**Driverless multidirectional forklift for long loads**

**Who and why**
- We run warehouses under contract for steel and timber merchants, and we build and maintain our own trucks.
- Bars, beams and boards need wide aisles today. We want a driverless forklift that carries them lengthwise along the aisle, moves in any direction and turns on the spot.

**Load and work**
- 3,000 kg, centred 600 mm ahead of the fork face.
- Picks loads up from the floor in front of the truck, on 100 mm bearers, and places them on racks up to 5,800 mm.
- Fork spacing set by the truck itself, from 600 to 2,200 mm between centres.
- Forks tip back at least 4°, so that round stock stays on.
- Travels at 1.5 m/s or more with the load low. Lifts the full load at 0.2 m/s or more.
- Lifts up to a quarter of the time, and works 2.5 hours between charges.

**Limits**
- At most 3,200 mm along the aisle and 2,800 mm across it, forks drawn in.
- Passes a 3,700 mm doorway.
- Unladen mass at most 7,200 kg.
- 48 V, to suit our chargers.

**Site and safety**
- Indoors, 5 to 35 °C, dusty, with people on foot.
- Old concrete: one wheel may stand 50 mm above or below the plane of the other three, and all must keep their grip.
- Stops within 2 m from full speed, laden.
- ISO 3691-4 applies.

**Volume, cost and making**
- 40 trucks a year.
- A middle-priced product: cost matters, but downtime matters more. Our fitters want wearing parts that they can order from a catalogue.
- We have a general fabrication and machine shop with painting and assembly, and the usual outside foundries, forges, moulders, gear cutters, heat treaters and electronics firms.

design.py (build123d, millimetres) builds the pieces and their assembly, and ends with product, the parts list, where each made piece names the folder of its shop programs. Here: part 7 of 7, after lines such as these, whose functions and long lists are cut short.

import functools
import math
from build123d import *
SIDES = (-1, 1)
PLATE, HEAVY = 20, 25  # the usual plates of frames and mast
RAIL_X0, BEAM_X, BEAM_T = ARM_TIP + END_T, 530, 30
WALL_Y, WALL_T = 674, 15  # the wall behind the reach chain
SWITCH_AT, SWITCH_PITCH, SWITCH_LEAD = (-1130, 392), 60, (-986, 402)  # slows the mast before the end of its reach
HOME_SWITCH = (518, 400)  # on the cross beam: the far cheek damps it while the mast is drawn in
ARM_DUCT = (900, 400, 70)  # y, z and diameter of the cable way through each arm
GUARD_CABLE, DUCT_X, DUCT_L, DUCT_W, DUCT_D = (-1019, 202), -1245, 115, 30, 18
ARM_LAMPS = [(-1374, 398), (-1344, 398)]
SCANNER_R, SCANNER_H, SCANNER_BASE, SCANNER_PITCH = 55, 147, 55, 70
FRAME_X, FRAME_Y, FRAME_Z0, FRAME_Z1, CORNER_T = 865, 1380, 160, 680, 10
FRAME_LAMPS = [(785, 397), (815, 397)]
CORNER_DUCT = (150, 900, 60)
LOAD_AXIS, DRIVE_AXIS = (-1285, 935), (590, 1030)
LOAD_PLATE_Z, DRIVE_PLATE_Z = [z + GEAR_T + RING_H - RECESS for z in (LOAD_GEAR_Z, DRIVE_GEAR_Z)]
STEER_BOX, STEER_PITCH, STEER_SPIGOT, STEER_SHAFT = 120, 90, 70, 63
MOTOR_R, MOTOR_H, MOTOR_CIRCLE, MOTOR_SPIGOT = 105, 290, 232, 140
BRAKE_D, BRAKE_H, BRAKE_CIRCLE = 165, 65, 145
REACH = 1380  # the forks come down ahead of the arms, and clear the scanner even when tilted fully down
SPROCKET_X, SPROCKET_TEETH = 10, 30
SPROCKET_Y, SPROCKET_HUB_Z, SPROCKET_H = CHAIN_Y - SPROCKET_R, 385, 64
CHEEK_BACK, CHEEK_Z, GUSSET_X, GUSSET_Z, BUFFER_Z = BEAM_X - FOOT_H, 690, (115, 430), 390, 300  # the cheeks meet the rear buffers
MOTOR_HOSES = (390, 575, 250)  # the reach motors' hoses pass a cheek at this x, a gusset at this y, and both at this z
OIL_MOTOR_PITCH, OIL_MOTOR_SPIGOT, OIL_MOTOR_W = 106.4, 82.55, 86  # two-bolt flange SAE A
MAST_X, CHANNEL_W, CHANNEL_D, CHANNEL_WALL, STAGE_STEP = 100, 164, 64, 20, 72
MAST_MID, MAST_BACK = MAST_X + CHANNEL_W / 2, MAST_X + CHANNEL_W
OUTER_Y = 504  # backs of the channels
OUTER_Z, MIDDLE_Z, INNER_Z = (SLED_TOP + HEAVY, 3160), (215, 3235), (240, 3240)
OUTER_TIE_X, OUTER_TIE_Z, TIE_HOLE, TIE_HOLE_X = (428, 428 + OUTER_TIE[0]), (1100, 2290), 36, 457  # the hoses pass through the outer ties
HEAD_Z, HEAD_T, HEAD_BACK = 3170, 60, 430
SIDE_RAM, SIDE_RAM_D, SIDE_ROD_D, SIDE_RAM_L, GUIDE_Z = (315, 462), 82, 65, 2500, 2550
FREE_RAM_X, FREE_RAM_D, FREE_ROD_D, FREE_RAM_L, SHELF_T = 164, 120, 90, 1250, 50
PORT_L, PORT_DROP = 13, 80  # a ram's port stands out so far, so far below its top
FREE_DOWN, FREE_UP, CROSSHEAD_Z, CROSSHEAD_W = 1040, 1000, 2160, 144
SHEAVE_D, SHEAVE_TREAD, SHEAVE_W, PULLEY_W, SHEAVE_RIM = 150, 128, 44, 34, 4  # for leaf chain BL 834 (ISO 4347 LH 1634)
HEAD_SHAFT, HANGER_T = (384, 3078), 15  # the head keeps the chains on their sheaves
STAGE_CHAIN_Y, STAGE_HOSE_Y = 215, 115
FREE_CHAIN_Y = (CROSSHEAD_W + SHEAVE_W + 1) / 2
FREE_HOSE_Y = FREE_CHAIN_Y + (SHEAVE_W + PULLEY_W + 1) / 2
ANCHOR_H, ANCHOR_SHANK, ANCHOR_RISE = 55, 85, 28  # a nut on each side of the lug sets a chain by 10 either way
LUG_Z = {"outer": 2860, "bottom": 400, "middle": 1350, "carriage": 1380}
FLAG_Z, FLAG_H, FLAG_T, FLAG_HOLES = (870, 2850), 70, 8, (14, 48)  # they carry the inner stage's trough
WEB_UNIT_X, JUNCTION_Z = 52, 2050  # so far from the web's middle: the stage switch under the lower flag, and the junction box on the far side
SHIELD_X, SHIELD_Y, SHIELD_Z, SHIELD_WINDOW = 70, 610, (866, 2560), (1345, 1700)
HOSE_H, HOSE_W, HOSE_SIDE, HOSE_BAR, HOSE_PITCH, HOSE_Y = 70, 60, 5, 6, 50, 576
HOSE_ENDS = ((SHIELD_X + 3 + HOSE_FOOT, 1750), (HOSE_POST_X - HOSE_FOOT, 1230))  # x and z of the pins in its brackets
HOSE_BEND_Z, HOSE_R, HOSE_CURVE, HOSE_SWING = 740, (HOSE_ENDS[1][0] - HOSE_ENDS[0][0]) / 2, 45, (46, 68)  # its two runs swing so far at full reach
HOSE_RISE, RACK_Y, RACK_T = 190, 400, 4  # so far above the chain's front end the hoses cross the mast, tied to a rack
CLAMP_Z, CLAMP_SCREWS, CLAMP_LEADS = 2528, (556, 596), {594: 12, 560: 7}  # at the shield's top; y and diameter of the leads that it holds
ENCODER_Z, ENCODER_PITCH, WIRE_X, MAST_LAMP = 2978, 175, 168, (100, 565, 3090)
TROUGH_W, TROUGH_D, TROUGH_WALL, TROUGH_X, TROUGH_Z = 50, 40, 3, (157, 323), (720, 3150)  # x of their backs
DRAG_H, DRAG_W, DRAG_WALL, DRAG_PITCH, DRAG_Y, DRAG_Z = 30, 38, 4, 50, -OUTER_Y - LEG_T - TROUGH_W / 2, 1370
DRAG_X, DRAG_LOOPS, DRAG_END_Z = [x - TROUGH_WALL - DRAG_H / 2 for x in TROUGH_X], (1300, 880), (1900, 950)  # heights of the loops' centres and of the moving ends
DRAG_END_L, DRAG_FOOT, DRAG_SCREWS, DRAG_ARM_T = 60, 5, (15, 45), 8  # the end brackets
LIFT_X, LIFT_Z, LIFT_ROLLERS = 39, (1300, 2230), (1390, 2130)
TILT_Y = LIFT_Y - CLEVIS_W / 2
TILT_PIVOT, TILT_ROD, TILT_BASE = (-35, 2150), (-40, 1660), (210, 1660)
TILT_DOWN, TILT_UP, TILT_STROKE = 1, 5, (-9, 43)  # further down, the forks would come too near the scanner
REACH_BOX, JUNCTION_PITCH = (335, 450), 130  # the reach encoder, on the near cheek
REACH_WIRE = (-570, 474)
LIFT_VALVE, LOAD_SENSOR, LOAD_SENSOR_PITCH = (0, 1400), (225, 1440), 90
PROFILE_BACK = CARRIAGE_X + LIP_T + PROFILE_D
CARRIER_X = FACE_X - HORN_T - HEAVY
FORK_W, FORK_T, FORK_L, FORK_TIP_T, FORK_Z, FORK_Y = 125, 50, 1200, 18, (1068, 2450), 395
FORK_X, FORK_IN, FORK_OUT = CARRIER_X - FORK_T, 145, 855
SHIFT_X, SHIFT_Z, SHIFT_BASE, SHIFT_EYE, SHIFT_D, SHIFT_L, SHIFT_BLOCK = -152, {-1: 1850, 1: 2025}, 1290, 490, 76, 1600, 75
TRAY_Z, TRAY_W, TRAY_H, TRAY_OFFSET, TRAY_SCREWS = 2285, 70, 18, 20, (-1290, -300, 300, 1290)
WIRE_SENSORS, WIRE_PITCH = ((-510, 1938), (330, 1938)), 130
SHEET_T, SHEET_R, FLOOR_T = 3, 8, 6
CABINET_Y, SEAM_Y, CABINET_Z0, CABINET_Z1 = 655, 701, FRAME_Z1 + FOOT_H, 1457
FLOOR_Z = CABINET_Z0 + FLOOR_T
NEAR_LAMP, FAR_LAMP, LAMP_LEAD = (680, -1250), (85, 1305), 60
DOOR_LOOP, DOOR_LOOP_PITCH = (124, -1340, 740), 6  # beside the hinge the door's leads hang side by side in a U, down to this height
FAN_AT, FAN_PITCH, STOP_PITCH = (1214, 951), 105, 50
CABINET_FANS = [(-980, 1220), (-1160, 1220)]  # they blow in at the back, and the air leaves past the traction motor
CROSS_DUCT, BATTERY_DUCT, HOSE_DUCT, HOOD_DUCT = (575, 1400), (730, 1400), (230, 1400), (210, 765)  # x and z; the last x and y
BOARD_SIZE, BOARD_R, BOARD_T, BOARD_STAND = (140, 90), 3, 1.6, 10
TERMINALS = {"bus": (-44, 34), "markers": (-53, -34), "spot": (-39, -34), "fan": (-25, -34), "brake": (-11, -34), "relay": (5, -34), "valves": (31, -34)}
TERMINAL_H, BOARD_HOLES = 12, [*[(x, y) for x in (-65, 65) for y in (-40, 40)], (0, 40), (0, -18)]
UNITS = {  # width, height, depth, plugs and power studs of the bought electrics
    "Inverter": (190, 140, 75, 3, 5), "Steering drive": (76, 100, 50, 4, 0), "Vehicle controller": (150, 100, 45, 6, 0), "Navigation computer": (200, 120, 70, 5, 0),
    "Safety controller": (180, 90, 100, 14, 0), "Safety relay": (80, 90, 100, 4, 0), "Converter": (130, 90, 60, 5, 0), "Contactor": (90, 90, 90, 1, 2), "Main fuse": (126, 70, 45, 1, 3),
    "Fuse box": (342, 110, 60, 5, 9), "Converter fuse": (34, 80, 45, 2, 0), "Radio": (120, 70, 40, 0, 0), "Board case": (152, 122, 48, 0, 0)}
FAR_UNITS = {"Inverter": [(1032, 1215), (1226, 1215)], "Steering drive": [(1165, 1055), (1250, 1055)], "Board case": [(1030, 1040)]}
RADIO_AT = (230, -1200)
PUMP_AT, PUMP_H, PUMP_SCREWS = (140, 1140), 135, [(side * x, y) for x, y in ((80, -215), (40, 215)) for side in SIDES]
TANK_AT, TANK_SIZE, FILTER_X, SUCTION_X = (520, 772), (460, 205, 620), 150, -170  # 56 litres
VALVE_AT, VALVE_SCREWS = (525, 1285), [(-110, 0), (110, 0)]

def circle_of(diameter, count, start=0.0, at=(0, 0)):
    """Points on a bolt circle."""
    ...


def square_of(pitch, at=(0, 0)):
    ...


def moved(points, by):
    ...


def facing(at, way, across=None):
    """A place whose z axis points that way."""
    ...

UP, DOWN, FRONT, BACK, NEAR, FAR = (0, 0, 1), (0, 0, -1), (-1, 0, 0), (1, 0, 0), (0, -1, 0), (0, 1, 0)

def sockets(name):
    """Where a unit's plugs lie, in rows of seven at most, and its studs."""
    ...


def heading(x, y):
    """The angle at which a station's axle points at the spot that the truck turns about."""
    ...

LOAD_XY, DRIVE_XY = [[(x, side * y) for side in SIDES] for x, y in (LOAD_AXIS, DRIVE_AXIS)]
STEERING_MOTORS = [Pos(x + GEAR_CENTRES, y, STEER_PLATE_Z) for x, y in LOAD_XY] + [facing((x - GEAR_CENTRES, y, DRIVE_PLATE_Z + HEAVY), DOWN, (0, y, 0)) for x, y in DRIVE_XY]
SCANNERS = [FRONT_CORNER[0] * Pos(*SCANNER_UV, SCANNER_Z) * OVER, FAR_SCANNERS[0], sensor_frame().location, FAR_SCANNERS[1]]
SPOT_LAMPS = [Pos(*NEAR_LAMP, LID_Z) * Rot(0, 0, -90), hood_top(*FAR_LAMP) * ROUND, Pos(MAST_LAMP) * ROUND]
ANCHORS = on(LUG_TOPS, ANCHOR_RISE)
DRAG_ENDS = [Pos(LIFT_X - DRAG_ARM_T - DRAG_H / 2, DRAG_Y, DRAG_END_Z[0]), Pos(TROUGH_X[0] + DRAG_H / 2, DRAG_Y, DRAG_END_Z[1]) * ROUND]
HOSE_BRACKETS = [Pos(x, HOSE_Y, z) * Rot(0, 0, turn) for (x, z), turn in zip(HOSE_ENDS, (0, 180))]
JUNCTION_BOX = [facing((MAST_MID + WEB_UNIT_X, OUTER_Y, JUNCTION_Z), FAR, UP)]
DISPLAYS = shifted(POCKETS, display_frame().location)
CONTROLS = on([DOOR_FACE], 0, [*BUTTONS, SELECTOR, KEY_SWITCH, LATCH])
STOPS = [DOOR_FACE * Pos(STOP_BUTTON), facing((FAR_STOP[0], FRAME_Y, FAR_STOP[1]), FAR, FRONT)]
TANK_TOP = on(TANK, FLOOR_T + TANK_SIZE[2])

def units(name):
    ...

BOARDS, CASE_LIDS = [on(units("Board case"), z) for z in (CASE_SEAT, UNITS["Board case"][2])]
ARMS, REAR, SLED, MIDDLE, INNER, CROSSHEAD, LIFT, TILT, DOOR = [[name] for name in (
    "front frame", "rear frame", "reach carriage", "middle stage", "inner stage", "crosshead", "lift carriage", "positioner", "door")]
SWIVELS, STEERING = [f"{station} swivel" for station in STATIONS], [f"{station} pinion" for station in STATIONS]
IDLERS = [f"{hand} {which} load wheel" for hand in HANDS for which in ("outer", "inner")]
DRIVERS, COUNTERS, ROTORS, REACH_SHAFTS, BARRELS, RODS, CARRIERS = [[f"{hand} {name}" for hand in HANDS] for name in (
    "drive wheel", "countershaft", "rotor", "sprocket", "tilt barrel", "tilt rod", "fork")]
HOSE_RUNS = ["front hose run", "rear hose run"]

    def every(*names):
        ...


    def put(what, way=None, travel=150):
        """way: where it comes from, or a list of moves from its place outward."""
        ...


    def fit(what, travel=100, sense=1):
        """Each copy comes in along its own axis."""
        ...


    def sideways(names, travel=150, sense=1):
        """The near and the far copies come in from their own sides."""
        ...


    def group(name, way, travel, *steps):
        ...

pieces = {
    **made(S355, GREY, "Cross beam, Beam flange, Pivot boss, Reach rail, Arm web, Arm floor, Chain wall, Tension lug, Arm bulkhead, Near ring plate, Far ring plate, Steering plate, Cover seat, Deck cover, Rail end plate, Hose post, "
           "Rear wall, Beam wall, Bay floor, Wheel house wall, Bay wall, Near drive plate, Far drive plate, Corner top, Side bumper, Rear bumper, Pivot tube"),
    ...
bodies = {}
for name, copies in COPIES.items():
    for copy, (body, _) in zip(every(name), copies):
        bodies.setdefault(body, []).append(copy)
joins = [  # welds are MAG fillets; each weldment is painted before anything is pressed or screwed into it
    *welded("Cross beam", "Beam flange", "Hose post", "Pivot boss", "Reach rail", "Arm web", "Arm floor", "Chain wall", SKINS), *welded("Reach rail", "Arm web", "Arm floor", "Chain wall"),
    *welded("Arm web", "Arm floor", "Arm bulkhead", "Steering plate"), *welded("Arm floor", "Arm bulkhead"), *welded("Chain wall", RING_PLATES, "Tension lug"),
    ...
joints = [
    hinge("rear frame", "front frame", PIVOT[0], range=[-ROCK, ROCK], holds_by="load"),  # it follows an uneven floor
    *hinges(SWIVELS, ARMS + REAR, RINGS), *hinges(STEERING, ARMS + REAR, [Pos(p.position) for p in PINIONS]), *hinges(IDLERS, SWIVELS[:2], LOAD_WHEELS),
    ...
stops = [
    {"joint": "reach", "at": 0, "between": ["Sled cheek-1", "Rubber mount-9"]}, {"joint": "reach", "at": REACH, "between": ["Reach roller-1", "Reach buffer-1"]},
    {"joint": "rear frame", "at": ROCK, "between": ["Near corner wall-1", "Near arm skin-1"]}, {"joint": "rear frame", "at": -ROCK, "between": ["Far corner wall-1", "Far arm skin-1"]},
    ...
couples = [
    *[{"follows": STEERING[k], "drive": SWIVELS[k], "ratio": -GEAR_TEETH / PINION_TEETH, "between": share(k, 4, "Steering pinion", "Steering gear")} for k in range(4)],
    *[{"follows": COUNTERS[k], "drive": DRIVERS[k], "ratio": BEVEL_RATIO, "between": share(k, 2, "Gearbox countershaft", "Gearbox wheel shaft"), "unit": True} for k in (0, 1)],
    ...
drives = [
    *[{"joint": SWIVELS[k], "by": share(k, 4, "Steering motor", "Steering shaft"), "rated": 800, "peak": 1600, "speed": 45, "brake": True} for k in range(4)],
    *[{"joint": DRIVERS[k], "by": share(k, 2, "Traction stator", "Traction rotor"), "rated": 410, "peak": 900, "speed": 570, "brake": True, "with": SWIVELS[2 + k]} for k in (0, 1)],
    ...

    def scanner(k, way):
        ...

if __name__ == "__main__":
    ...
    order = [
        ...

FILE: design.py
        *group("scanner guard", NEAR, 250, put("Scanner guard"), put("Scanner roof", NEAR), group("scanner skirt", DOWN, 250, put("Scanner skirt"), fit("Skirt nut", 20)),
               put("Scanner floor", DOWN), put("Cable duct", NEAR), put("Scanner fender", DOWN), fit("Fender screw"), scanner(0, [[110, 70, 0], [0, 250, 0]])),
        *put("Wheel guard", FAR, 250), *fit("Guard washer"), *fit("Guard screw"), *scanner(1, FAR), *scanner(3, FAR), *fit("Scanner front cover, Scanner cover"), *fit("Skirt screw"), *fit("Marker lamp"), *fit("Lamp grommet", 10),
        *sideways("Hatch"), *fit("Hatch screw"), *put("Deck cover", UP), *fit("Cover screw"),
    ]

    def lead(d, finish, *route):
        """route: bodies, each followed by corners that lie on it; after LOOP they only shape a free loop. Corners are rounded to 4 d, or to a fourth number."""
        corners = []
        for item in route:
            if isinstance(item, list):
                body = item[0]
            else:
                corners.append((body, Vector(*tuple(item)[:3]), tuple(item)[3] if len(tuple(item)) > 3 else 4 * d))
        legs = [b[1] - a[1] for a, b in zip(corners, corners[1:])]
        room = [leg.length * (0.98 if k in (0, len(legs) - 1) else 0.49) for k, leg in enumerate(legs)]
        ways = [leg.normalized() for leg in legs]
        through = [(*corners[0][:2], ways[0])]
        for k, (body, corner, radius) in enumerate(corners[1:-1]):
            back = min(radius * math.tan(math.radians(ways[k].get_angle(ways[k + 1])) / 2), room[k], room[k + 1])
            through += [(body, corner - ways[k] * back, ways[k]), (body, corner + ways[k + 1] * back, ways[k + 1])] if back > 1 else [(body, corner, ways[k])]
        through.append((*corners[-1][:2], ways[-1]))
        return {"d": d, "finish": finish, "through": [[body, [round(v, 1) for v in at], [round(v, 3) for v in way]] for body, at, way in through if body]}

    def stub(place, x, y, z, to):
        """From a plug's mouth straight out."""
        return [(place * Pos(x, y, height)).position for height in (z, to)]

    def plug(name, k, copy=0, to=160):
        return stub(units(name)[copy], *sockets(name)[0][k], UNITS[name][2], to)

    def stud(name, k, copy=0, to=200):
        return stub(units(name)[copy], *sockets(name)[1][k], UNITS[name][2], to)

    def terminal(board, name):
        return stub(BOARDS[board], *TERMINALS[name], BOARD_STAND + BOARD_T + TERMINAL_H, 150)

    def port(k):
        return stub(JUNCTION_BOX[0], 26 * (k // 2 - 1.5), 28 * (k % 2 - 0.5), 24, 72)

    def link(d, finish, start, end, *between):
        return lead(d, finish, REAR, *start, *between, *end[::-1])

    def across(k):
        """From the control cabinet through the bridge to the hood."""
        u, v = ((-12, -28), (12, -28), (-32, -10), (32, -10), (-14, -8), (14, -8), (0, -6), *[(u, v) for v in (8, 22) for u in (-18, -6, 6, 18)], (-6, 34), (6, 34))[k]
        return [(CROSS_DUCT[0] + u, y, CROSS_DUCT[1] + v) for y in (-880, 880)]

    def past_hinge(k):
        """From the door to the cabinet, in a hanging loop that is long enough for the open door."""
        x, (_, y, foot), z = DOOR_LOOP[0] - DOOR_LOOP_PITCH * k, DOOR_LOOP, 1150 + 8 * k
        return [(150, -1262, z), (x, y, z), LOOP, (x, y, foot), REAR, (x, -1262, foot), (x, -1262, z), (70, -1130, z), (70, -1000, z)]

    def downward(s, k):
        """From a cabinet through its floor and the drive plate, to the height of the arm's duct."""
        (u, v), (x, y) = ARM_SLOTS[k], HOOD_DUCT if s > 0 else (CORNER_DUCT[0], -CORNER_DUCT[1])
        jog = [(x + u, y + v, 650), (CORNER_DUCT[0] + u, CORNER_DUCT[1] + v, 625)] if s > 0 else []
        return [*([(280 + u, 910 + v, 1100)] if s > 0 else []), (x + u, y + v, 1100 if s > 0 else 980), *jog, (CORNER_DUCT[0] + u, s * CORNER_DUCT[1] + v, ARM_DUCT[1] - u)]

    def along_arm(s, k):
        (u, v), y = ARM_SLOTS[k], s * ARM_DUCT[0]
        return [ARMS, (-60, y + v, ARM_DUCT[1] - u), (-680, y + v, ARM_DUCT[1] - u)]

    def into_arm(s, k):
        return [*downward(s, k), *along_arm(s, k)]

    def hose_bend(inset, y):
        """The foot of the hose chain's U, so far inside its middle: from the rear run's end to the corner of the front run's curve."""
        front, rear, r = HOSE_ENDS[0][0] + inset, HOSE_ENDS[1][0] - inset, HOSE_R - inset
        knee = HOSE_BEND_Z - r * math.tan(math.radians(HOSE_CURVE / 2))
        return [HOSE_RUNS[1:], (rear, y, HOSE_BEND_Z), LOOP, (rear, y, knee - (rear - front) / math.tan(math.radians(HOSE_CURVE))), HOSE_RUNS[:1], (front, y, knee, r)]

    def to_sled(k):
        """Out of the hood, with a free length that gives as the frames rock, and through the hose chain; the thick hoses lie outermost."""
        (x, z), (inset, y), ((front, top), (rear, pin)) = DUCT_SLOTS[k], HOSE_SLOTS[k], HOSE_ENDS
        return [(x, 910, z), (x, y, z), ARMS, (rear - inset, y, HOSE_DUCT[1] - inset), (rear - inset, y, pin + 60), HOSE_RUNS[1:], (rear - inset, y, pin - 80), *hose_bend(inset, y),
                (front + inset, y, top - 80), SLED, (front + inset, y, top + 60), (front + inset, y, top + HOSE_RISE - inset)]

    def behind(k, x, y):
        """From the top of the hose chain back to x, and across the mast to y."""
        inset, lane = HOSE_SLOTS[k]
        return [(x, v, HOSE_ENDS[0][1] + HOSE_RISE - inset) for v in (lane, y)]

    def from_valves(k, x, y):
        u, v = VALVE_AT[0] - 76 + 38 * (k % 5), VALVE_AT[1] - 18 + 36 * (k // 5)
        return [REAR, (u, v, FLOOR_Z + 110), (u, v, DUCT_SLOTS[k][1]), *to_sled(k), *behind(k, x, y)]

    def drag_loop(k):
        """Down an energy chain beside the mast, and up to its moving end; the loop climbs half as fast as that end."""
        (fixed, loop, moving), x0, (x1, _, end) = ((INNER, CROSSHEAD, LIFT), (SLED, MIDDLE, INNER))[k], DRAG_X[k], DRAG_ENDS[k].position
        r = (x0 - x1) / 2
        return [fixed, (x0, DRAG_Y, TROUGH_Z[1] - DRAG_END_L), loop, *[(x, DRAG_Y, DRAG_LOOPS[k] - r, r) for x in (x0, x1)], moving, (x1, DRAG_Y, end)]

    def over_trough(k):
        """Up the trough's back, and in a loop over its top."""
        x, top = TROUGH_X[k] + 4, TROUGH_Z[1]
        return [(x, DRAG_Y, top - 110), (x + 23, DRAG_Y, top - 10), (x + 23, DRAG_Y, top + 75), (DRAG_X[k], DRAG_Y, top + 75)]

    def over(x, y, z, d):
        """Up on the back of a sheave and down on its front."""
        r = (SHEAVE_TREAD + d) / 2
        return [(x + r, y, z - 90), (x + r, y, z + r, r), (x - r, y, z + r, r), (x - r, y, z - 90)]

    def rising(d):
        """The x at which a lead climbs to the pulleys at the head."""
        return HEAD_SHAFT[0] + (SHEAVE_TREAD + d) / 2

    def up_the_mast(y, d):
        """Through the upper tie, over a pulley at the head, and down to the inner stage's foot."""
        x, r = HEAD_SHAFT[0], (SHEAVE_TREAD + d) / 2
        return [(x + r, y, LUG_Z["outer"]), MIDDLE, *over(x, y, HEAD_SHAFT[1], d), INNER, (x - r, y, 700), (x - r, y, 520)]

    def to_carriage(y, d, port):
        """From the inner stage's foot over a pulley of the crosshead to the carriage's valves."""
        x, r = FREE_RAM_X, (SHEAVE_TREAD + d) / 2
        return [(x + r, y, 520), (x + r, y, 1450), CROSSHEAD, *over(x, y, CROSSHEAD_Z, d), LIFT, (x - r, y, 1640), (x - r, y, 1520), (-70, y, 1520), *[(u, port, LIFT_VALVE[1]) for u in (-70, LIFT_X - 55)]]

    def from_carriage(y, z, body, x=10):
        """Up from the carriage's valves; this length gives as the positioner tilts."""
        return [LIFT, (x, y, LIFT_VALVE[1] + 40), (x, y, LIFT_VALVE[1] + 100), body, (x, y, z)]

    LOOP, RED, WIRE, BUS, SAFE, HOSE, CHAIN = [None], "#b3261e rubber", "black rubber", "#8c9096 rubber", "#d9b21a rubber", "black rubber", "blackened steel"
    ANCHOR_TOPS = [(place * Pos(0, 0, ANCHOR_H)).position for place in ANCHORS]
    ARM_SLOTS, DUCT_SLOTS = [*circle_of(36, 6), (0, 0)], moved([*circle_of(66, 11), (-8, 0), (8, 0)], HOSE_DUCT)
    HOSE_SLOTS = [(inset, HOSE_Y + v) for inset in (-20, -5, 8.5, 22) for v in (-16.5, 0, 16.5)]
    BATTERY_PILOTS = [[(BATTERY_DUCT[0] + s * 34, y, BATTERY_DUCT[1]) for y in (-420, -900)] for s in SIDES]  # CAN with the connector's interlock, and the key input
    SINK_FANS = [[(FRAME_X - SHEET_T - 12, y + v, z + up) for up in (60, 120)] for y, z in FAR_UNITS["Inverter"] for v in (-20, 20)]
    BATTERY_POLES = [[(u, y, z) for y in (-420, -900)] for u, z in square_of(24, BATTERY_DUCT)]
    PUMP_BOX = Vector(PUMP_AT[0] + 50, PUMP_AT[1], FLOOR_Z + PUMP_H + 130)
    SCANNER_PLUGS = [(place * Rot(0, 0, turn) * Pos(SCANNER_R, 0, 30)).position for place, turn in zip(SCANNERS, (-30, 90, 0, 90))]

    # Supply rails
    #   48 V: battery, 560 Ah. It gives 715 A with all drives at their ratings, and 1,095 A for seconds: two 120 mm2 cables a pole (860 A), an 800 A fuse,
    #         and flexible busbars through two 800 A contactors in series to the fuse box. From there each drive has its own fuse and cables:
    #         pump inverter, 395 A: 400 A, 120 mm2. Traction inverters, 110 A, 250 A peak: 160 A, 50 mm2. Steering drives, 25 A, 50 A peak: 50 A, 10 mm2.
    #         A 20 A fuse and 4 mm2 feed the converter, ahead of the contactors.
    #         The key switch works the battery's own main switch: turned off, the truck parks, and the battery then cuts everything off, the converter too.
    #         Over CAN the battery gives the vehicle controller its charge, temperature, current limits and a warning before it opens; the same lead loops through the connector's pilots.
    #   24 V: converter, 25 A, with fused outputs; it runs with CAN in the grey bus cable, from unit to unit in the cabinet, over to the hood, and up the mast.
    #         Each brake (2.1 A) and the main valves (4.2 A) take their 24 V through two contacts of the safety relay; lamps, fans and logic stay on in a stop.
    # Drivers and inputs
    #   Traction motors (three cores of 35 mm2) and pump motor (three of 120 mm2): inverters 1 to 3, each with an encoder lead. Steering motors with their brakes and encoders: drives 1 to 4, by hybrid cables.
    #   Near output board: near traction brake, near marker lamps, the cabinet's spot lamp and its two fans. Far output board: far brake, marker and spot lamps, the hood's three fans, main valves.
    #   Both boards lie in sealed cases. Each inverter in the hood has a heat sink and a fan of its own, 0.1 K/W: the pump's 570 W warm it by 14 K at 25 % lifting.
    #   Safety controller: four scanners, two stop buttons and the two safe switches, each by its own lead. It holds both contactors and the safety relay, and reads their mirror contacts.
    #   Only with the stages closed and the mast drawn in does it allow 2 m/s; the truck then tips at 0.3 g, and the brakes give 0.18 g. If either switch is open it limits
    #   the wheels to 0.2 m/s, and reached out it widens the fields round the forks. In a protective stop the drives ramp down, under its watch, before the brakes close.
    #   The yellow cables take its safe-torque-off to every inverter and drive, and bring back the wheels' safe speeds and angles, by which it chooses the scanners' fields.
    #   Navigation computer: the scanners' contours, by which it finds its place, through the safety controller's Ethernet gateway; touch panel and radio.
    #   Vehicle controller: battery, door controls, truck display, angle sensors, reach switch, junction box (reach encoder, height encoder, mast lamp, load sensor), the free ram's encoder, the lift pressure
    #   (a drop means slack chains, and stops the lowering), and carriage valves (fork encoders, and the forks' inclination sensors, which read the tilt).
    # Oil: tank, pump (52 L/min), main valves, filter, tank. The five coils raise, lower, choose the free ram or the side rams, and reach out and in;
    #   the block's pressure and tank galleries feed the carriage's valves for the tilt and both forks. The rated load stands on the rams at 146 and 131 bar.
    #   The hoses that flex are thermoplastic mast hose, SAE 100R18 (210 bar), whose least bend radius is 51 in DN 10 and 32 in DN 6.
    # Straps, clamps, and the corrugated conduit that sleeves the harnesses through the frames' plates are not drawn
    cables = [
        *[link(21, RED, BATTERY_POLES[2 * k + 1], stud("Main fuse", 1 + k, to=214)) for k in (0, 1)], *[link(21, WIRE, BATTERY_POLES[2 * k], stud("Fuse box", 7 + k, to=260)) for k in (0, 1)],
        *[link(10, RED, stud(*a, 135), stud(*b, 135)) for a, b in ((("Main fuse", 0, 0), ("Contactor", 1, 0)), (("Contactor", 0, 0), ("Contactor", 1, 1)), (("Contactor", 0, 1), ("Fuse box", 2, 0)))],  # flat busbars
        *[cable for k, finish in enumerate((RED, WIRE)) for cable in (
            link(21, finish, stud("Fuse box", k), stud("Inverter", k, 2), *across(k)), link(14, finish, stud("Fuse box", 3 + k), stud("Inverter", k, 1), *across(2 + k)),
            link(14, finish, stud("Fuse box", 5 + k, to=170), stud("Inverter", k, to=170)))],
        *[link(13, WIRE, plug("Fuse box", k, to=140), plug("Steering drive", 0, k, 140), *([(430 + 45 * k, -900, 1075), *across(2 + k)] if k > 1 else [])) for k in range(4)],
        link(5, RED, plug("Main fuse", 0, to=90), plug("Converter fuse", 0, to=90)), link(5, RED, plug("Converter fuse", 1, to=110), plug("Converter", 0, to=110)),
        link(5, WIRE, plug("Fuse box", 4, to=125), plug("Converter", 0, to=125)), link(8, BUS, BATTERY_PILOTS[0], plug("Vehicle controller", 5)),
        *[link(8, BUS, plug(*a), plug(*b)) for a, b in (
            (("Converter", 1), ("Vehicle controller", 0)), (("Converter", 2), ("Navigation computer", 0)), (("Converter", 3), ("Safety relay", 1)),
            (("Vehicle controller", 1), ("Navigation computer", 1)), (("Vehicle controller", 0), ("Safety controller", 0)), (("Vehicle controller", 1), ("Steering drive", 1, 0)),
            (("Steering drive", 1, 0), ("Steering drive", 1, 1)), (("Steering drive", 1, 1), ("Inverter", 0, 0)), (("Safety controller", 8), ("Navigation computer", 4)),
            (("Inverter", 0, 1), ("Inverter", 0, 2)), (("Inverter", 0, 2), ("Steering drive", 1, 2)), (("Steering drive", 1, 2), ("Steering drive", 1, 3)))],
        link(8, BUS, plug("Inverter", 0), plug("Inverter", 0, 1), *across(7)),
        link(8, BUS, plug("Converter", 4), terminal(0, "bus")), link(8, BUS, plug("Converter", 4), terminal(1, "bus"), *across(8)),
        *[link(6, SAFE, plug(*a, 180), plug(*b, 180)) for a, b in (
            (("Safety controller", 1, 0), ("Safety relay", 0, 0)), (("Safety controller", 9, 0), ("Contactor", 0, 0)), (("Safety controller", 9, 0), ("Contactor", 0, 1)),
            (("Safety controller", 6, 0), ("Steering drive", 3, 0)), (("Steering drive", 3, 0), ("Steering drive", 3, 1)), (("Steering drive", 3, 1), ("Inverter", 2, 0)),
            (("Inverter", 2, 1), ("Inverter", 2, 2)), (("Inverter", 2, 2), ("Steering drive", 3, 2)), (("Steering drive", 3, 2), ("Steering drive", 3, 3)))],
        link(6, SAFE, plug("Safety controller", 7, to=180), plug("Inverter", 2, 1, 180), *across(9)),
        link(6, RED, plug("Safety relay", 2), terminal(0, "relay")), link(6, RED, plug("Safety relay", 3), terminal(1, "relay"), *across(10)),
        link(6, BUS, plug("Navigation computer", 2), [(RADIO_AT[0], RADIO_AT[1] + y, CABINET_Z1 + 28) for y in (35, 90)], (RADIO_AT[0], RADIO_AT[1] + 90, 1250)),
        *[link(21, WIRE, stud("Inverter", 2 + k, 2, 230), [PUMP_BOX + (x, -40 - 40 * k, 0) for x in (0, 150)]) for k in range(3)],
        link(6, BUS, plug("Inverter", 1, 2), [PUMP_BOX + (x, -12, 0) for x in (0, 100)]),
        link(5, WIRE, terminal(1, "fan"), [(SHEET_T + x, FAN_AT[0], FAN_AT[1] + 59) for x in (25, 70)], (120, FAN_AT[0] - 80, 1080)),
        link(5, WIRE, [(SHEET_T + x, FAN_AT[0] - 20, FAN_AT[1] + 59) for x in (25, 70)], SINK_FANS[0], (120, 1100, 1335)), link(5, WIRE, SINK_FANS[1], SINK_FANS[2]),
        link(5, WIRE, terminal(0, "fan"), [(FRAME_X - SHEET_T - x, CABINET_FANS[0][0], CABINET_FANS[0][1] + 59) for x in (25, 80)]),
        link(5, WIRE, *[[(FRAME_X - SHEET_T - x, y, z - 59) for x in (25, 60)] for y, z in CABINET_FANS]),
        link(10, WIRE, terminal(1, "valves"), [(VALVE_AT[0] + x, VALVE_AT[1], FLOOR_Z + 70) for x in (95, 180)], (690, VALVE_AT[1] - 60, 960)),
        link(5, BUS, plug("Steering drive", 1, 3, 130), [(VALVE_AT[0] + x, VALVE_AT[1] + 25, FLOOR_Z + 95) for x in (95, 160)]),  # the lift pressure
        link(5, WIRE, plug("Safety controller", 2), stub(STOPS[1], 0, 0, 0, -100), *across(11), (500, 960, 1420)),
        link(8, WIRE, plug("Safety controller", 3), [SCANNER_PLUGS[1], (FRAME_X - 90, FRAME_Y - 50, 285)], *across(12), (400, 960, 1400), *downward(1, 4), (200, FRAME_Y - 60, 285)),
        link(8, WIRE, plug("Safety controller", 10), [SCANNER_PLUGS[3], (90, FRAME_Y - 90, 282)], *across(14), (410, 950, 1400), *downward(1, 6), (CORNER_DUCT[0], FRAME_Y - 160, 282)),
        lead(8, WIRE, REAR, *plug("Safety controller", 4), *into_arm(-1, 4), (-860, -1080, 380), (-860, -1080, GUARD_CABLE[1]), (GUARD_CABLE[0], -1080, GUARD_CABLE[1]), (GUARD_CABLE[0], -1200, GUARD_CABLE[1]),
             (-1080, -1200, GUARD_CABLE[1]), (-1115, -1166, GUARD_CABLE[1]), (-1290, -1166, GUARD_CABLE[1]), (-1380, -1195, 280), SCANNER_PLUGS[0]),
        lead(4, BUS, REAR, *plug("Steering drive", 1, 2, 130), *into_arm(1, 1), (-800, 790, 390), (-1075, 790, 390), (-1075, 707, 390), (SWITCH_LEAD[0], 707, SWITCH_LEAD[1]),
             (SWITCH_LEAD[0], WALL_Y - 16, SWITCH_LEAD[1]), (SWITCH_AT[0] + 22, WALL_Y - 16, SWITCH_AT[1])),
        *[lead(d, BUS, DOOR, *start, (start[1].X - 30, -1262, start[1].Z), *past_hinge(k), *end[::-1])
          for k, (d, start, end) in enumerate([(6, stub(DISPLAYS[0], 0, 0, 0, -45), plug("Navigation computer", 3)), (6, stub(DISPLAYS[1], 0, 0, 0, -45), plug("Vehicle controller", 2)),
                                               (5, stub(STOPS[0], 0, 0, 0, -90), plug("Safety controller", 2)), *[(4, stub(c, 0, 0, -50, -100), plug("Vehicle controller", 2)) for c in CONTROLS[:6]],
                                               (4, stub(CONTROLS[6], 0, 0, -50, -100), BATTERY_PILOTS[1])])],
    ]
    for k, s in enumerate(SIDES):
        (x, y), arm_y, board = DRIVE_XY[k], s * LOAD_AXIS[1], {name: terminal(k, name) for name in TERMINALS}
        front, rear = [stub(STEERING_MOTORS[n] * facing((215, 0, -STEER_BOX / 2), FAR), 0, 0, 68, 125) for n in (k, 2 + k)]
        drag_run = [(-125, s * 200, TRAY_Z + 14), (-125, s * 980, TRAY_Z + 14), LOOP, (-125, s * 1050, TRAY_Z + 14), (-125, s * 1050, 2405),
                    CARRIERS[k:k + 1], (-125, s * (FORK_Y + 380), 2405), (-125, s * FORK_Y - FORK_W / 2, 2405)]
        cables += [
            *[link(12, WIRE, stud("Inverter", 2 + n, k, 180 + 14 * n), [(x - u, y + s * 30 * (n - 1), 770) for u in (130, 200)], *([(x - 200, -866 - 14 * n, 915)] if s < 0 else []), (x - 200, y + s * 30 * (n - 1), 915 if s < 0 else 1030))
              for n in range(3)],
            link(6, BUS, plug("Inverter", 1, k), [(x - u, y - s * 32, 805) for u in (130, 165)], *([(x - 165, -846, 845)] if s < 0 else [(x - 165, y - 32, 1000)])),
            link(5, WIRE, board["brake"], [(x, y - s * v, DRIVE_PLATE_Z + HEAVY + MOTOR_H + 40) for v in (BRAKE_D / 2, 125)], (x, y - s * 125, 1010)),
            lead(13, WIRE, REAR, *plug("Steering drive", 2, 2 * k, 190), *into_arm(s, 0), (front[1].X, front[1].Y, 380), *front[::-1]),
            link(13, WIRE, plug("Steering drive", 2, 2 * k + 1, 190), rear, *([(CORNER_DUCT[0], -CORNER_DUCT[1], z) for z in (960, 630)] + [(CORNER_DUCT[0], -1200, 630)] if s < 0 else [(500, 1125, z) for z in (1000, 630)])),
            lead(6, BUS, REAR, *(plug("Vehicle controller", 3) if s < 0 else plug("Steering drive", 1, 3)), *into_arm(s, 2), (-850, arm_y, 467), (LOAD_AXIS[0] + 17, arm_y, 467)),
            lead(4, WIRE, REAR, *[(u, s * 1363, FRAME_LAMPS[0][1] + 6) for u in (FRAME_LAMPS[0][0] - 8, 130)], downward(s, 3)[-1], *along_arm(s, 3),
                 (-900, s * 1134, ARM_LAMPS[1][1]), (ARM_LAMPS[1][0] + 10, s * 1134, ARM_LAMPS[1][1])),
            link(4, WIRE, board["markers"], [(FRAME_LAMPS[0][0] - u, s * 1363, FRAME_LAMPS[0][1]) for u in (10, 600)], *downward(s, 5)),
            *[lead(4, WIRE, body, *[(lamps[n][0] + way * 10, s * inside, lamps[n][1]) for n, way in ((0, 1), (1, -1))]) for body, lamps, inside in ((ARMS, ARM_LAMPS, 1134), (REAR, FRAME_LAMPS, 1363))],
            link(5, WIRE, board["spot"], [(SPOT_LAMPS[k] * Pos(u, 0, z)).position for u, z in ((-22, 30), (-LAMP_LEAD, 30), (-LAMP_LEAD, -200))]),
            # the leaf chains BL 834, drawn round
            lead(24, CHAIN, SLED, ANCHOR_TOPS[k], MIDDLE, *over(HEAD_SHAFT[0], s * STAGE_CHAIN_Y, HEAD_SHAFT[1], 24), INNER, ANCHOR_TOPS[2 + k]),
            lead(24, CHAIN, INNER, ANCHOR_TOPS[4 + k], CROSSHEAD, *over(FREE_RAM_X, s * FREE_CHAIN_Y, CROSSHEAD_Z, 24), LIFT, ANCHOR_TOPS[6 + k]),
            # hoses to a side ram, a reach motor, the carriage's valves, a tilt cylinder and a fork's cylinder
            lead(15, HOSE, *([*from_valves(k, 440, -430), (415, -SIDE_RAM[1], 2100)] if s < 0 else from_valves(k, 415, SIDE_RAM[1])),
                 *[(u, s * SIDE_RAM[1], OUTER_Z[0] + SIDE_RAM_L - PORT_DROP) for u in (415, SIDE_RAM[0] + SIDE_RAM_D / 2 + PORT_L)]),
            *[lead(12, HOSE, *from_valves(3 + 2 * k + n, TIE_HOLE_X, s * lane), (TIE_HOLE_X, s * lane, 900 + 14 * n), (445, s * (440 + 14 * n), 650 + 14 * n), *[(MOTOR_HOSES[0], s * (440 + 14 * n), v) for v in (450, z)],
                   *[(u, s * MOTOR_HOSES[1], z) for u in (MOTOR_HOSES[0], GUSSET_X[0] - 10)], *[(SPROCKET_X + u, s * SPROCKET_Y, 235 + 30 * n) for u in (65, OIL_MOTOR_W / 2)])
              for n, (lane, z) in enumerate([(STAGE_HOSE_Y + 6.5 * way, MOTOR_HOSES[2] + 7 * way) for way in SIDES])],
            lead(12, HOSE, *from_valves(7 + k, rising(12), 6.5 * s - STAGE_HOSE_Y), *up_the_mast(6.5 * s - STAGE_HOSE_Y, 12), *to_carriage(6.5 * s - FREE_HOSE_Y, 12, 13 * s - 75)),
            *[lead(10, HOSE, *from_carriage(s * (72 + 14 * n), 1800 + 14 * n, LIFT), (85 + 40 * n, s * TILT_Y, 1800 + 14 * n), BARRELS[k:k + 1], (85 + 40 * n, s * TILT_Y, TILT_BASE[1] + 62)) for n in (0, 1)],
            *[lead(10, HOSE, *from_carriage(-s * (30 + 14 * n), 1803 + 12 * n, TILT), (-120, -s * (30 + 14 * n), 1803 + 12 * n), (-120, -s * 150, 1803 + 12 * n)) for n in (0, 1)],
            *[lead(10, "stainless steel", TILT, (-120, -s * 150, 1803 + 12 * n),
                   *([(-120, SHIFT_BASE - 40, 1803 + 12 * n)] if s < 0 else [(-120, 20 * n - SHIFT_BASE - 10, 1803 + 12 * n, 90), (-120, 20 * n - SHIFT_BASE - 10, SHIFT_Z[1] - 50)])) for n in (0, 1)],
            # a fork encoder and its wire to the opposite fork; a fork's sensor, and the energy chain that carries its lead, drawn round
            lead(1, "stainless steel", TILT, (PROFILE_BACK - 50, WIRE_SENSORS[k][0] - s * 52, WIRE_SENSORS[k][1] + s * 20), CARRIERS[1 - k:2 - k], (CARRIER_X + HEAVY, -s * FORK_Y, WIRE_SENSORS[k][1] + s * 20)),
            lead(5, BUS, *from_carriage(s * 12, WIRE_SENSORS[k][1], TILT), (-140, s * 12, WIRE_SENSORS[k][1]), (-140, WIRE_SENSORS[k][0] - s * 52, WIRE_SENSORS[k][1])),
            lead(8, WIRE, *from_carriage(s * 12, 2345, TILT, 22), (-125, s * 12, 2345), (-125, s * 140, TRAY_Z + 14), *drag_run, (-125, s * (FORK_Y - 110), 2405), (-150, s * (FORK_Y - 110), 2505),
                 (FORK_X + FORK_T / 2, s * FORK_Y, 2505), (FORK_X + FORK_T / 2, s * FORK_Y, FORK_Z[1] + 14)),
            lead(20, WIRE, TILT, *drag_run),
            lead(20, WIRE, *drag_loop(k)),  # the loop and the moving run of an energy chain on the mast, drawn round
        ]
    cables += [
        lead(35, HOSE, REAR, *[(x, y, z) for x, y, heights in ((TANK_AT[0] + SUCTION_X, TANK_AT[1], (TANK_TOP[0].position.Z + 36, 1490)), (PUMP_AT[0], PUMP_AT[1] - 280, (1490, FLOOR_Z + PUMP_H + 80))) for z in heights]),
        lead(20, HOSE, REAR, *[(PUMP_AT[0] + x, PUMP_AT[1] - 260, FLOOR_Z + PUMP_H) for x in (80, 120)], (330, 960, 840), (350, 1120, 800), *[(VALVE_AT[0] - 70, VALVE_AT[1] - v, 770) for v in (110, 40)]),
        lead(20, HOSE, REAR, *[(VALVE_AT[0] + 70, VALVE_AT[1] - v, 770) for v in (40, 115)], *[(x, y, TANK_TOP[0].position.Z + 31) for x, y in (
            (VALVE_AT[0] + 70, VALVE_AT[1] - 115), (TANK_AT[0] + FILTER_X, TANK_AT[1] + 200), (TANK_AT[0] + FILTER_X, TANK_AT[1] + 70))]),
        lead(HOSE_W, WIRE, *hose_bend(0, HOSE_Y)[:-1], (HOSE_BRACKETS[0] * Pos(HOSE_R, 0, HOSE_BEND_Z - HOSE_ENDS[0][1]) * Rot(0, -HOSE_CURVE, 0) * Pos(-HOSE_R)).position),  # the hose chain's bend, drawn round
        lead(5, BUS, SLED, *port(1), *[(x, y, port(1)[0].Z) for x, y in ((442, HOSE_Y), (442, -556), (345, -556))], (345, -556, REACH_BOX[1] + 33)),
        lead(1, "stainless steel", SLED, (REACH_BOX[0] + 52, *REACH_WIRE), ARMS, (BEAM_X - 6, *REACH_WIRE)),  # the reach encoder's wire
        lead(16, HOSE, *from_valves(2, rising(16), STAGE_HOSE_Y - 5), *up_the_mast(STAGE_HOSE_Y - 5, 16), (FREE_RAM_X, FREE_HOSE_Y, 520),
             *[(FREE_RAM_X, y, INNER_Z[0] + SHELF_T + FREE_RAM_L - PORT_DROP) for y in (FREE_HOSE_Y, FREE_RAM_D / 2 + PORT_L)]),
        lead(12, "#58a040 rubber", REAR, *plug("Vehicle controller", 4), *across(6), (400, 940, 1400), *to_sled(9), *port(0)[::-1]),
        lead(9, BUS, SLED, *port(3), *[(rising(9), y, port(3)[0].Z) for y in (HOSE_Y, STAGE_HOSE_Y + 8.5)], *up_the_mast(STAGE_HOSE_Y + 8.5, 9), (315, 0, 520), (FREE_RAM_X + FREE_RAM_D / 2, 0, 520)),
        lead(9, BUS, INNER, (FREE_RAM_X + 36, 48, 520), *to_carriage(FREE_HOSE_Y, 9, 75)),
        lead(1, "stainless steel", SLED, (WIRE_X, OUTER_Y + 8, ENCODER_Z + 74), MIDDLE, (WIRE_X, OUTER_Y + 6, HEAD_Z + HEAD_T / 2)),  # the height encoder's wire
        lead(7, BUS, SLED, *port(5), *[(x, y, port(5)[0].Z) for x, y in ((434, HOSE_Y), (434, DRAG_Y), (TROUGH_X[1] + 4, DRAG_Y))], *over_trough(1), *drag_loop(1),
             (DRAG_ENDS[1].position.X, DRAG_Y, DRAG_END_Z[1] + 90), (TROUGH_X[0] + 4, DRAG_Y, DRAG_END_Z[1] + 180), *over_trough(0), *drag_loop(0),
             (DRAG_ENDS[0].position.X, DRAG_Y, DRAG_END_Z[0] + 100), (30, -420, DRAG_END_Z[0] + 100), (30, 128, DRAG_END_Z[0] + 100), (20, 128, 1500), (20, 160, LOAD_SENSOR[1]), (20, LOAD_SENSOR[0] - 18, LOAD_SENSOR[1])),
        *[lead(d, finish, SLED, *port(6 + n), (MAST_X, y, JUNCTION_Z + 200 + 60 * n), (MAST_X, y, SHIELD_Z[1] + 20), *rest) for n, ((y, d), (finish, rest)) in enumerate(zip(CLAMP_LEADS.items(), (
            ("#58a040 rubber", [(115, 570, 2750), (115, 570, ENCODER_Z - 74)]), (BUS, [(100, 615, 2750), (135, 615, 3130), (MAST_LAMP[0] + 20, MAST_LAMP[1] + 12, 3130)]))))],
        lead(10, WIRE, REAR, *plug("Safety controller", 5), *across(13), (380, 940, 1420), *to_sled(10), *behind(10, 470, -570), (470, -570, 2330), (450, -600, 2400), (450, -600, 2520),
             *stub(SCANNERS[2], 0, 0, 0, -90)[::-1]),
        lead(5, SAFE, REAR, *plug("Safety controller", 11, to=180), *across(15), (390, 950, 1430), *to_sled(11), *behind(11, 436, -512), (180, -512, behind(11, 0, 0)[0][2]),
             *[(x, -512, FLAG_Z[0]) for x in (180, MAST_MID - WEB_UNIT_X + 13)]),
        lead(5, SAFE, REAR, *plug("Safety controller", 12, to=180), *across(16), (390, 950, 1410), (DUCT_SLOTS[12][0], 910, HOSE_DUCT[1]), (DUCT_SLOTS[12][0], HOSE_Y, HOSE_DUCT[1]), ARMS,
             (BEAM_X - 8, 541, HOSE_DUCT[1]), (BEAM_X - 8, 541, 600), *[(BEAM_X - 8, HOME_SWITCH[0] + v, HOME_SWITCH[1]) for v in (35, 13)]),
    ]

    STRAIGHT = {name: round(90 - heading(*at) % 180, 2) for name, at in zip(SWIVELS, LOAD_XY + DRIVE_XY)}
    show = [
        {"move": {**STRAIGHT, **{fork: 600 for fork in CARRIERS}}, "seconds": 0.9},
        {"move": {"roll": 1200}, "seconds": 1.1},
        {"move": {"free lift": FREE_UP}, "seconds": 0.7},
        {"move": {"mast lift": 1200}, "seconds": 0.9},
        {"move": {"reach": REACH}, "seconds": 0.9},
        {"move": {"mast lift": 1320, "tilt": TILT_UP}, "seconds": 0.5},
        {"move": {"reach": 0}, "seconds": 0.8},
        {"move": {"mast lift": 0, "free lift": -500, "tilt": 0}, "seconds": 1},
    ]

    product = {
        "name": "Driverless multidirectional sideloader", "yearly": 40,
        "pieces": pieces, "bodies": bodies, "joins": joins, "joints": joints, "stops": stops, "couples": couples, "drives": drives,
        "loops": [{"between": [name, "positioner"], "at": [TILT_ROD[0], s * TILT_Y, TILT_ROD[1]], "axis": list(FAR)} for name, s in zip(RODS, SIDES)],
        "tools": [{"on": "Fork-1", "at": [FORK_X - FORK_L / 2, 0, FORK_Z[0] + FORK_T], "payload_kg": 3000}],  # both forks share the load
        "rolls": {"along": [0, 1, 0], "wheels": [list(pair) for pair in zip(IDLERS + DRIVERS, every("Load wheel tyre", "Drive wheel tyre"))]},  # once steered straight; it runs in any direction
        "cables": cables, "order": order, "show": show,
        "carries": [{"on": every("Fork"), "newtons": 29430}],
        "spec": {"grams": 5600000, "volts": 48},
    }
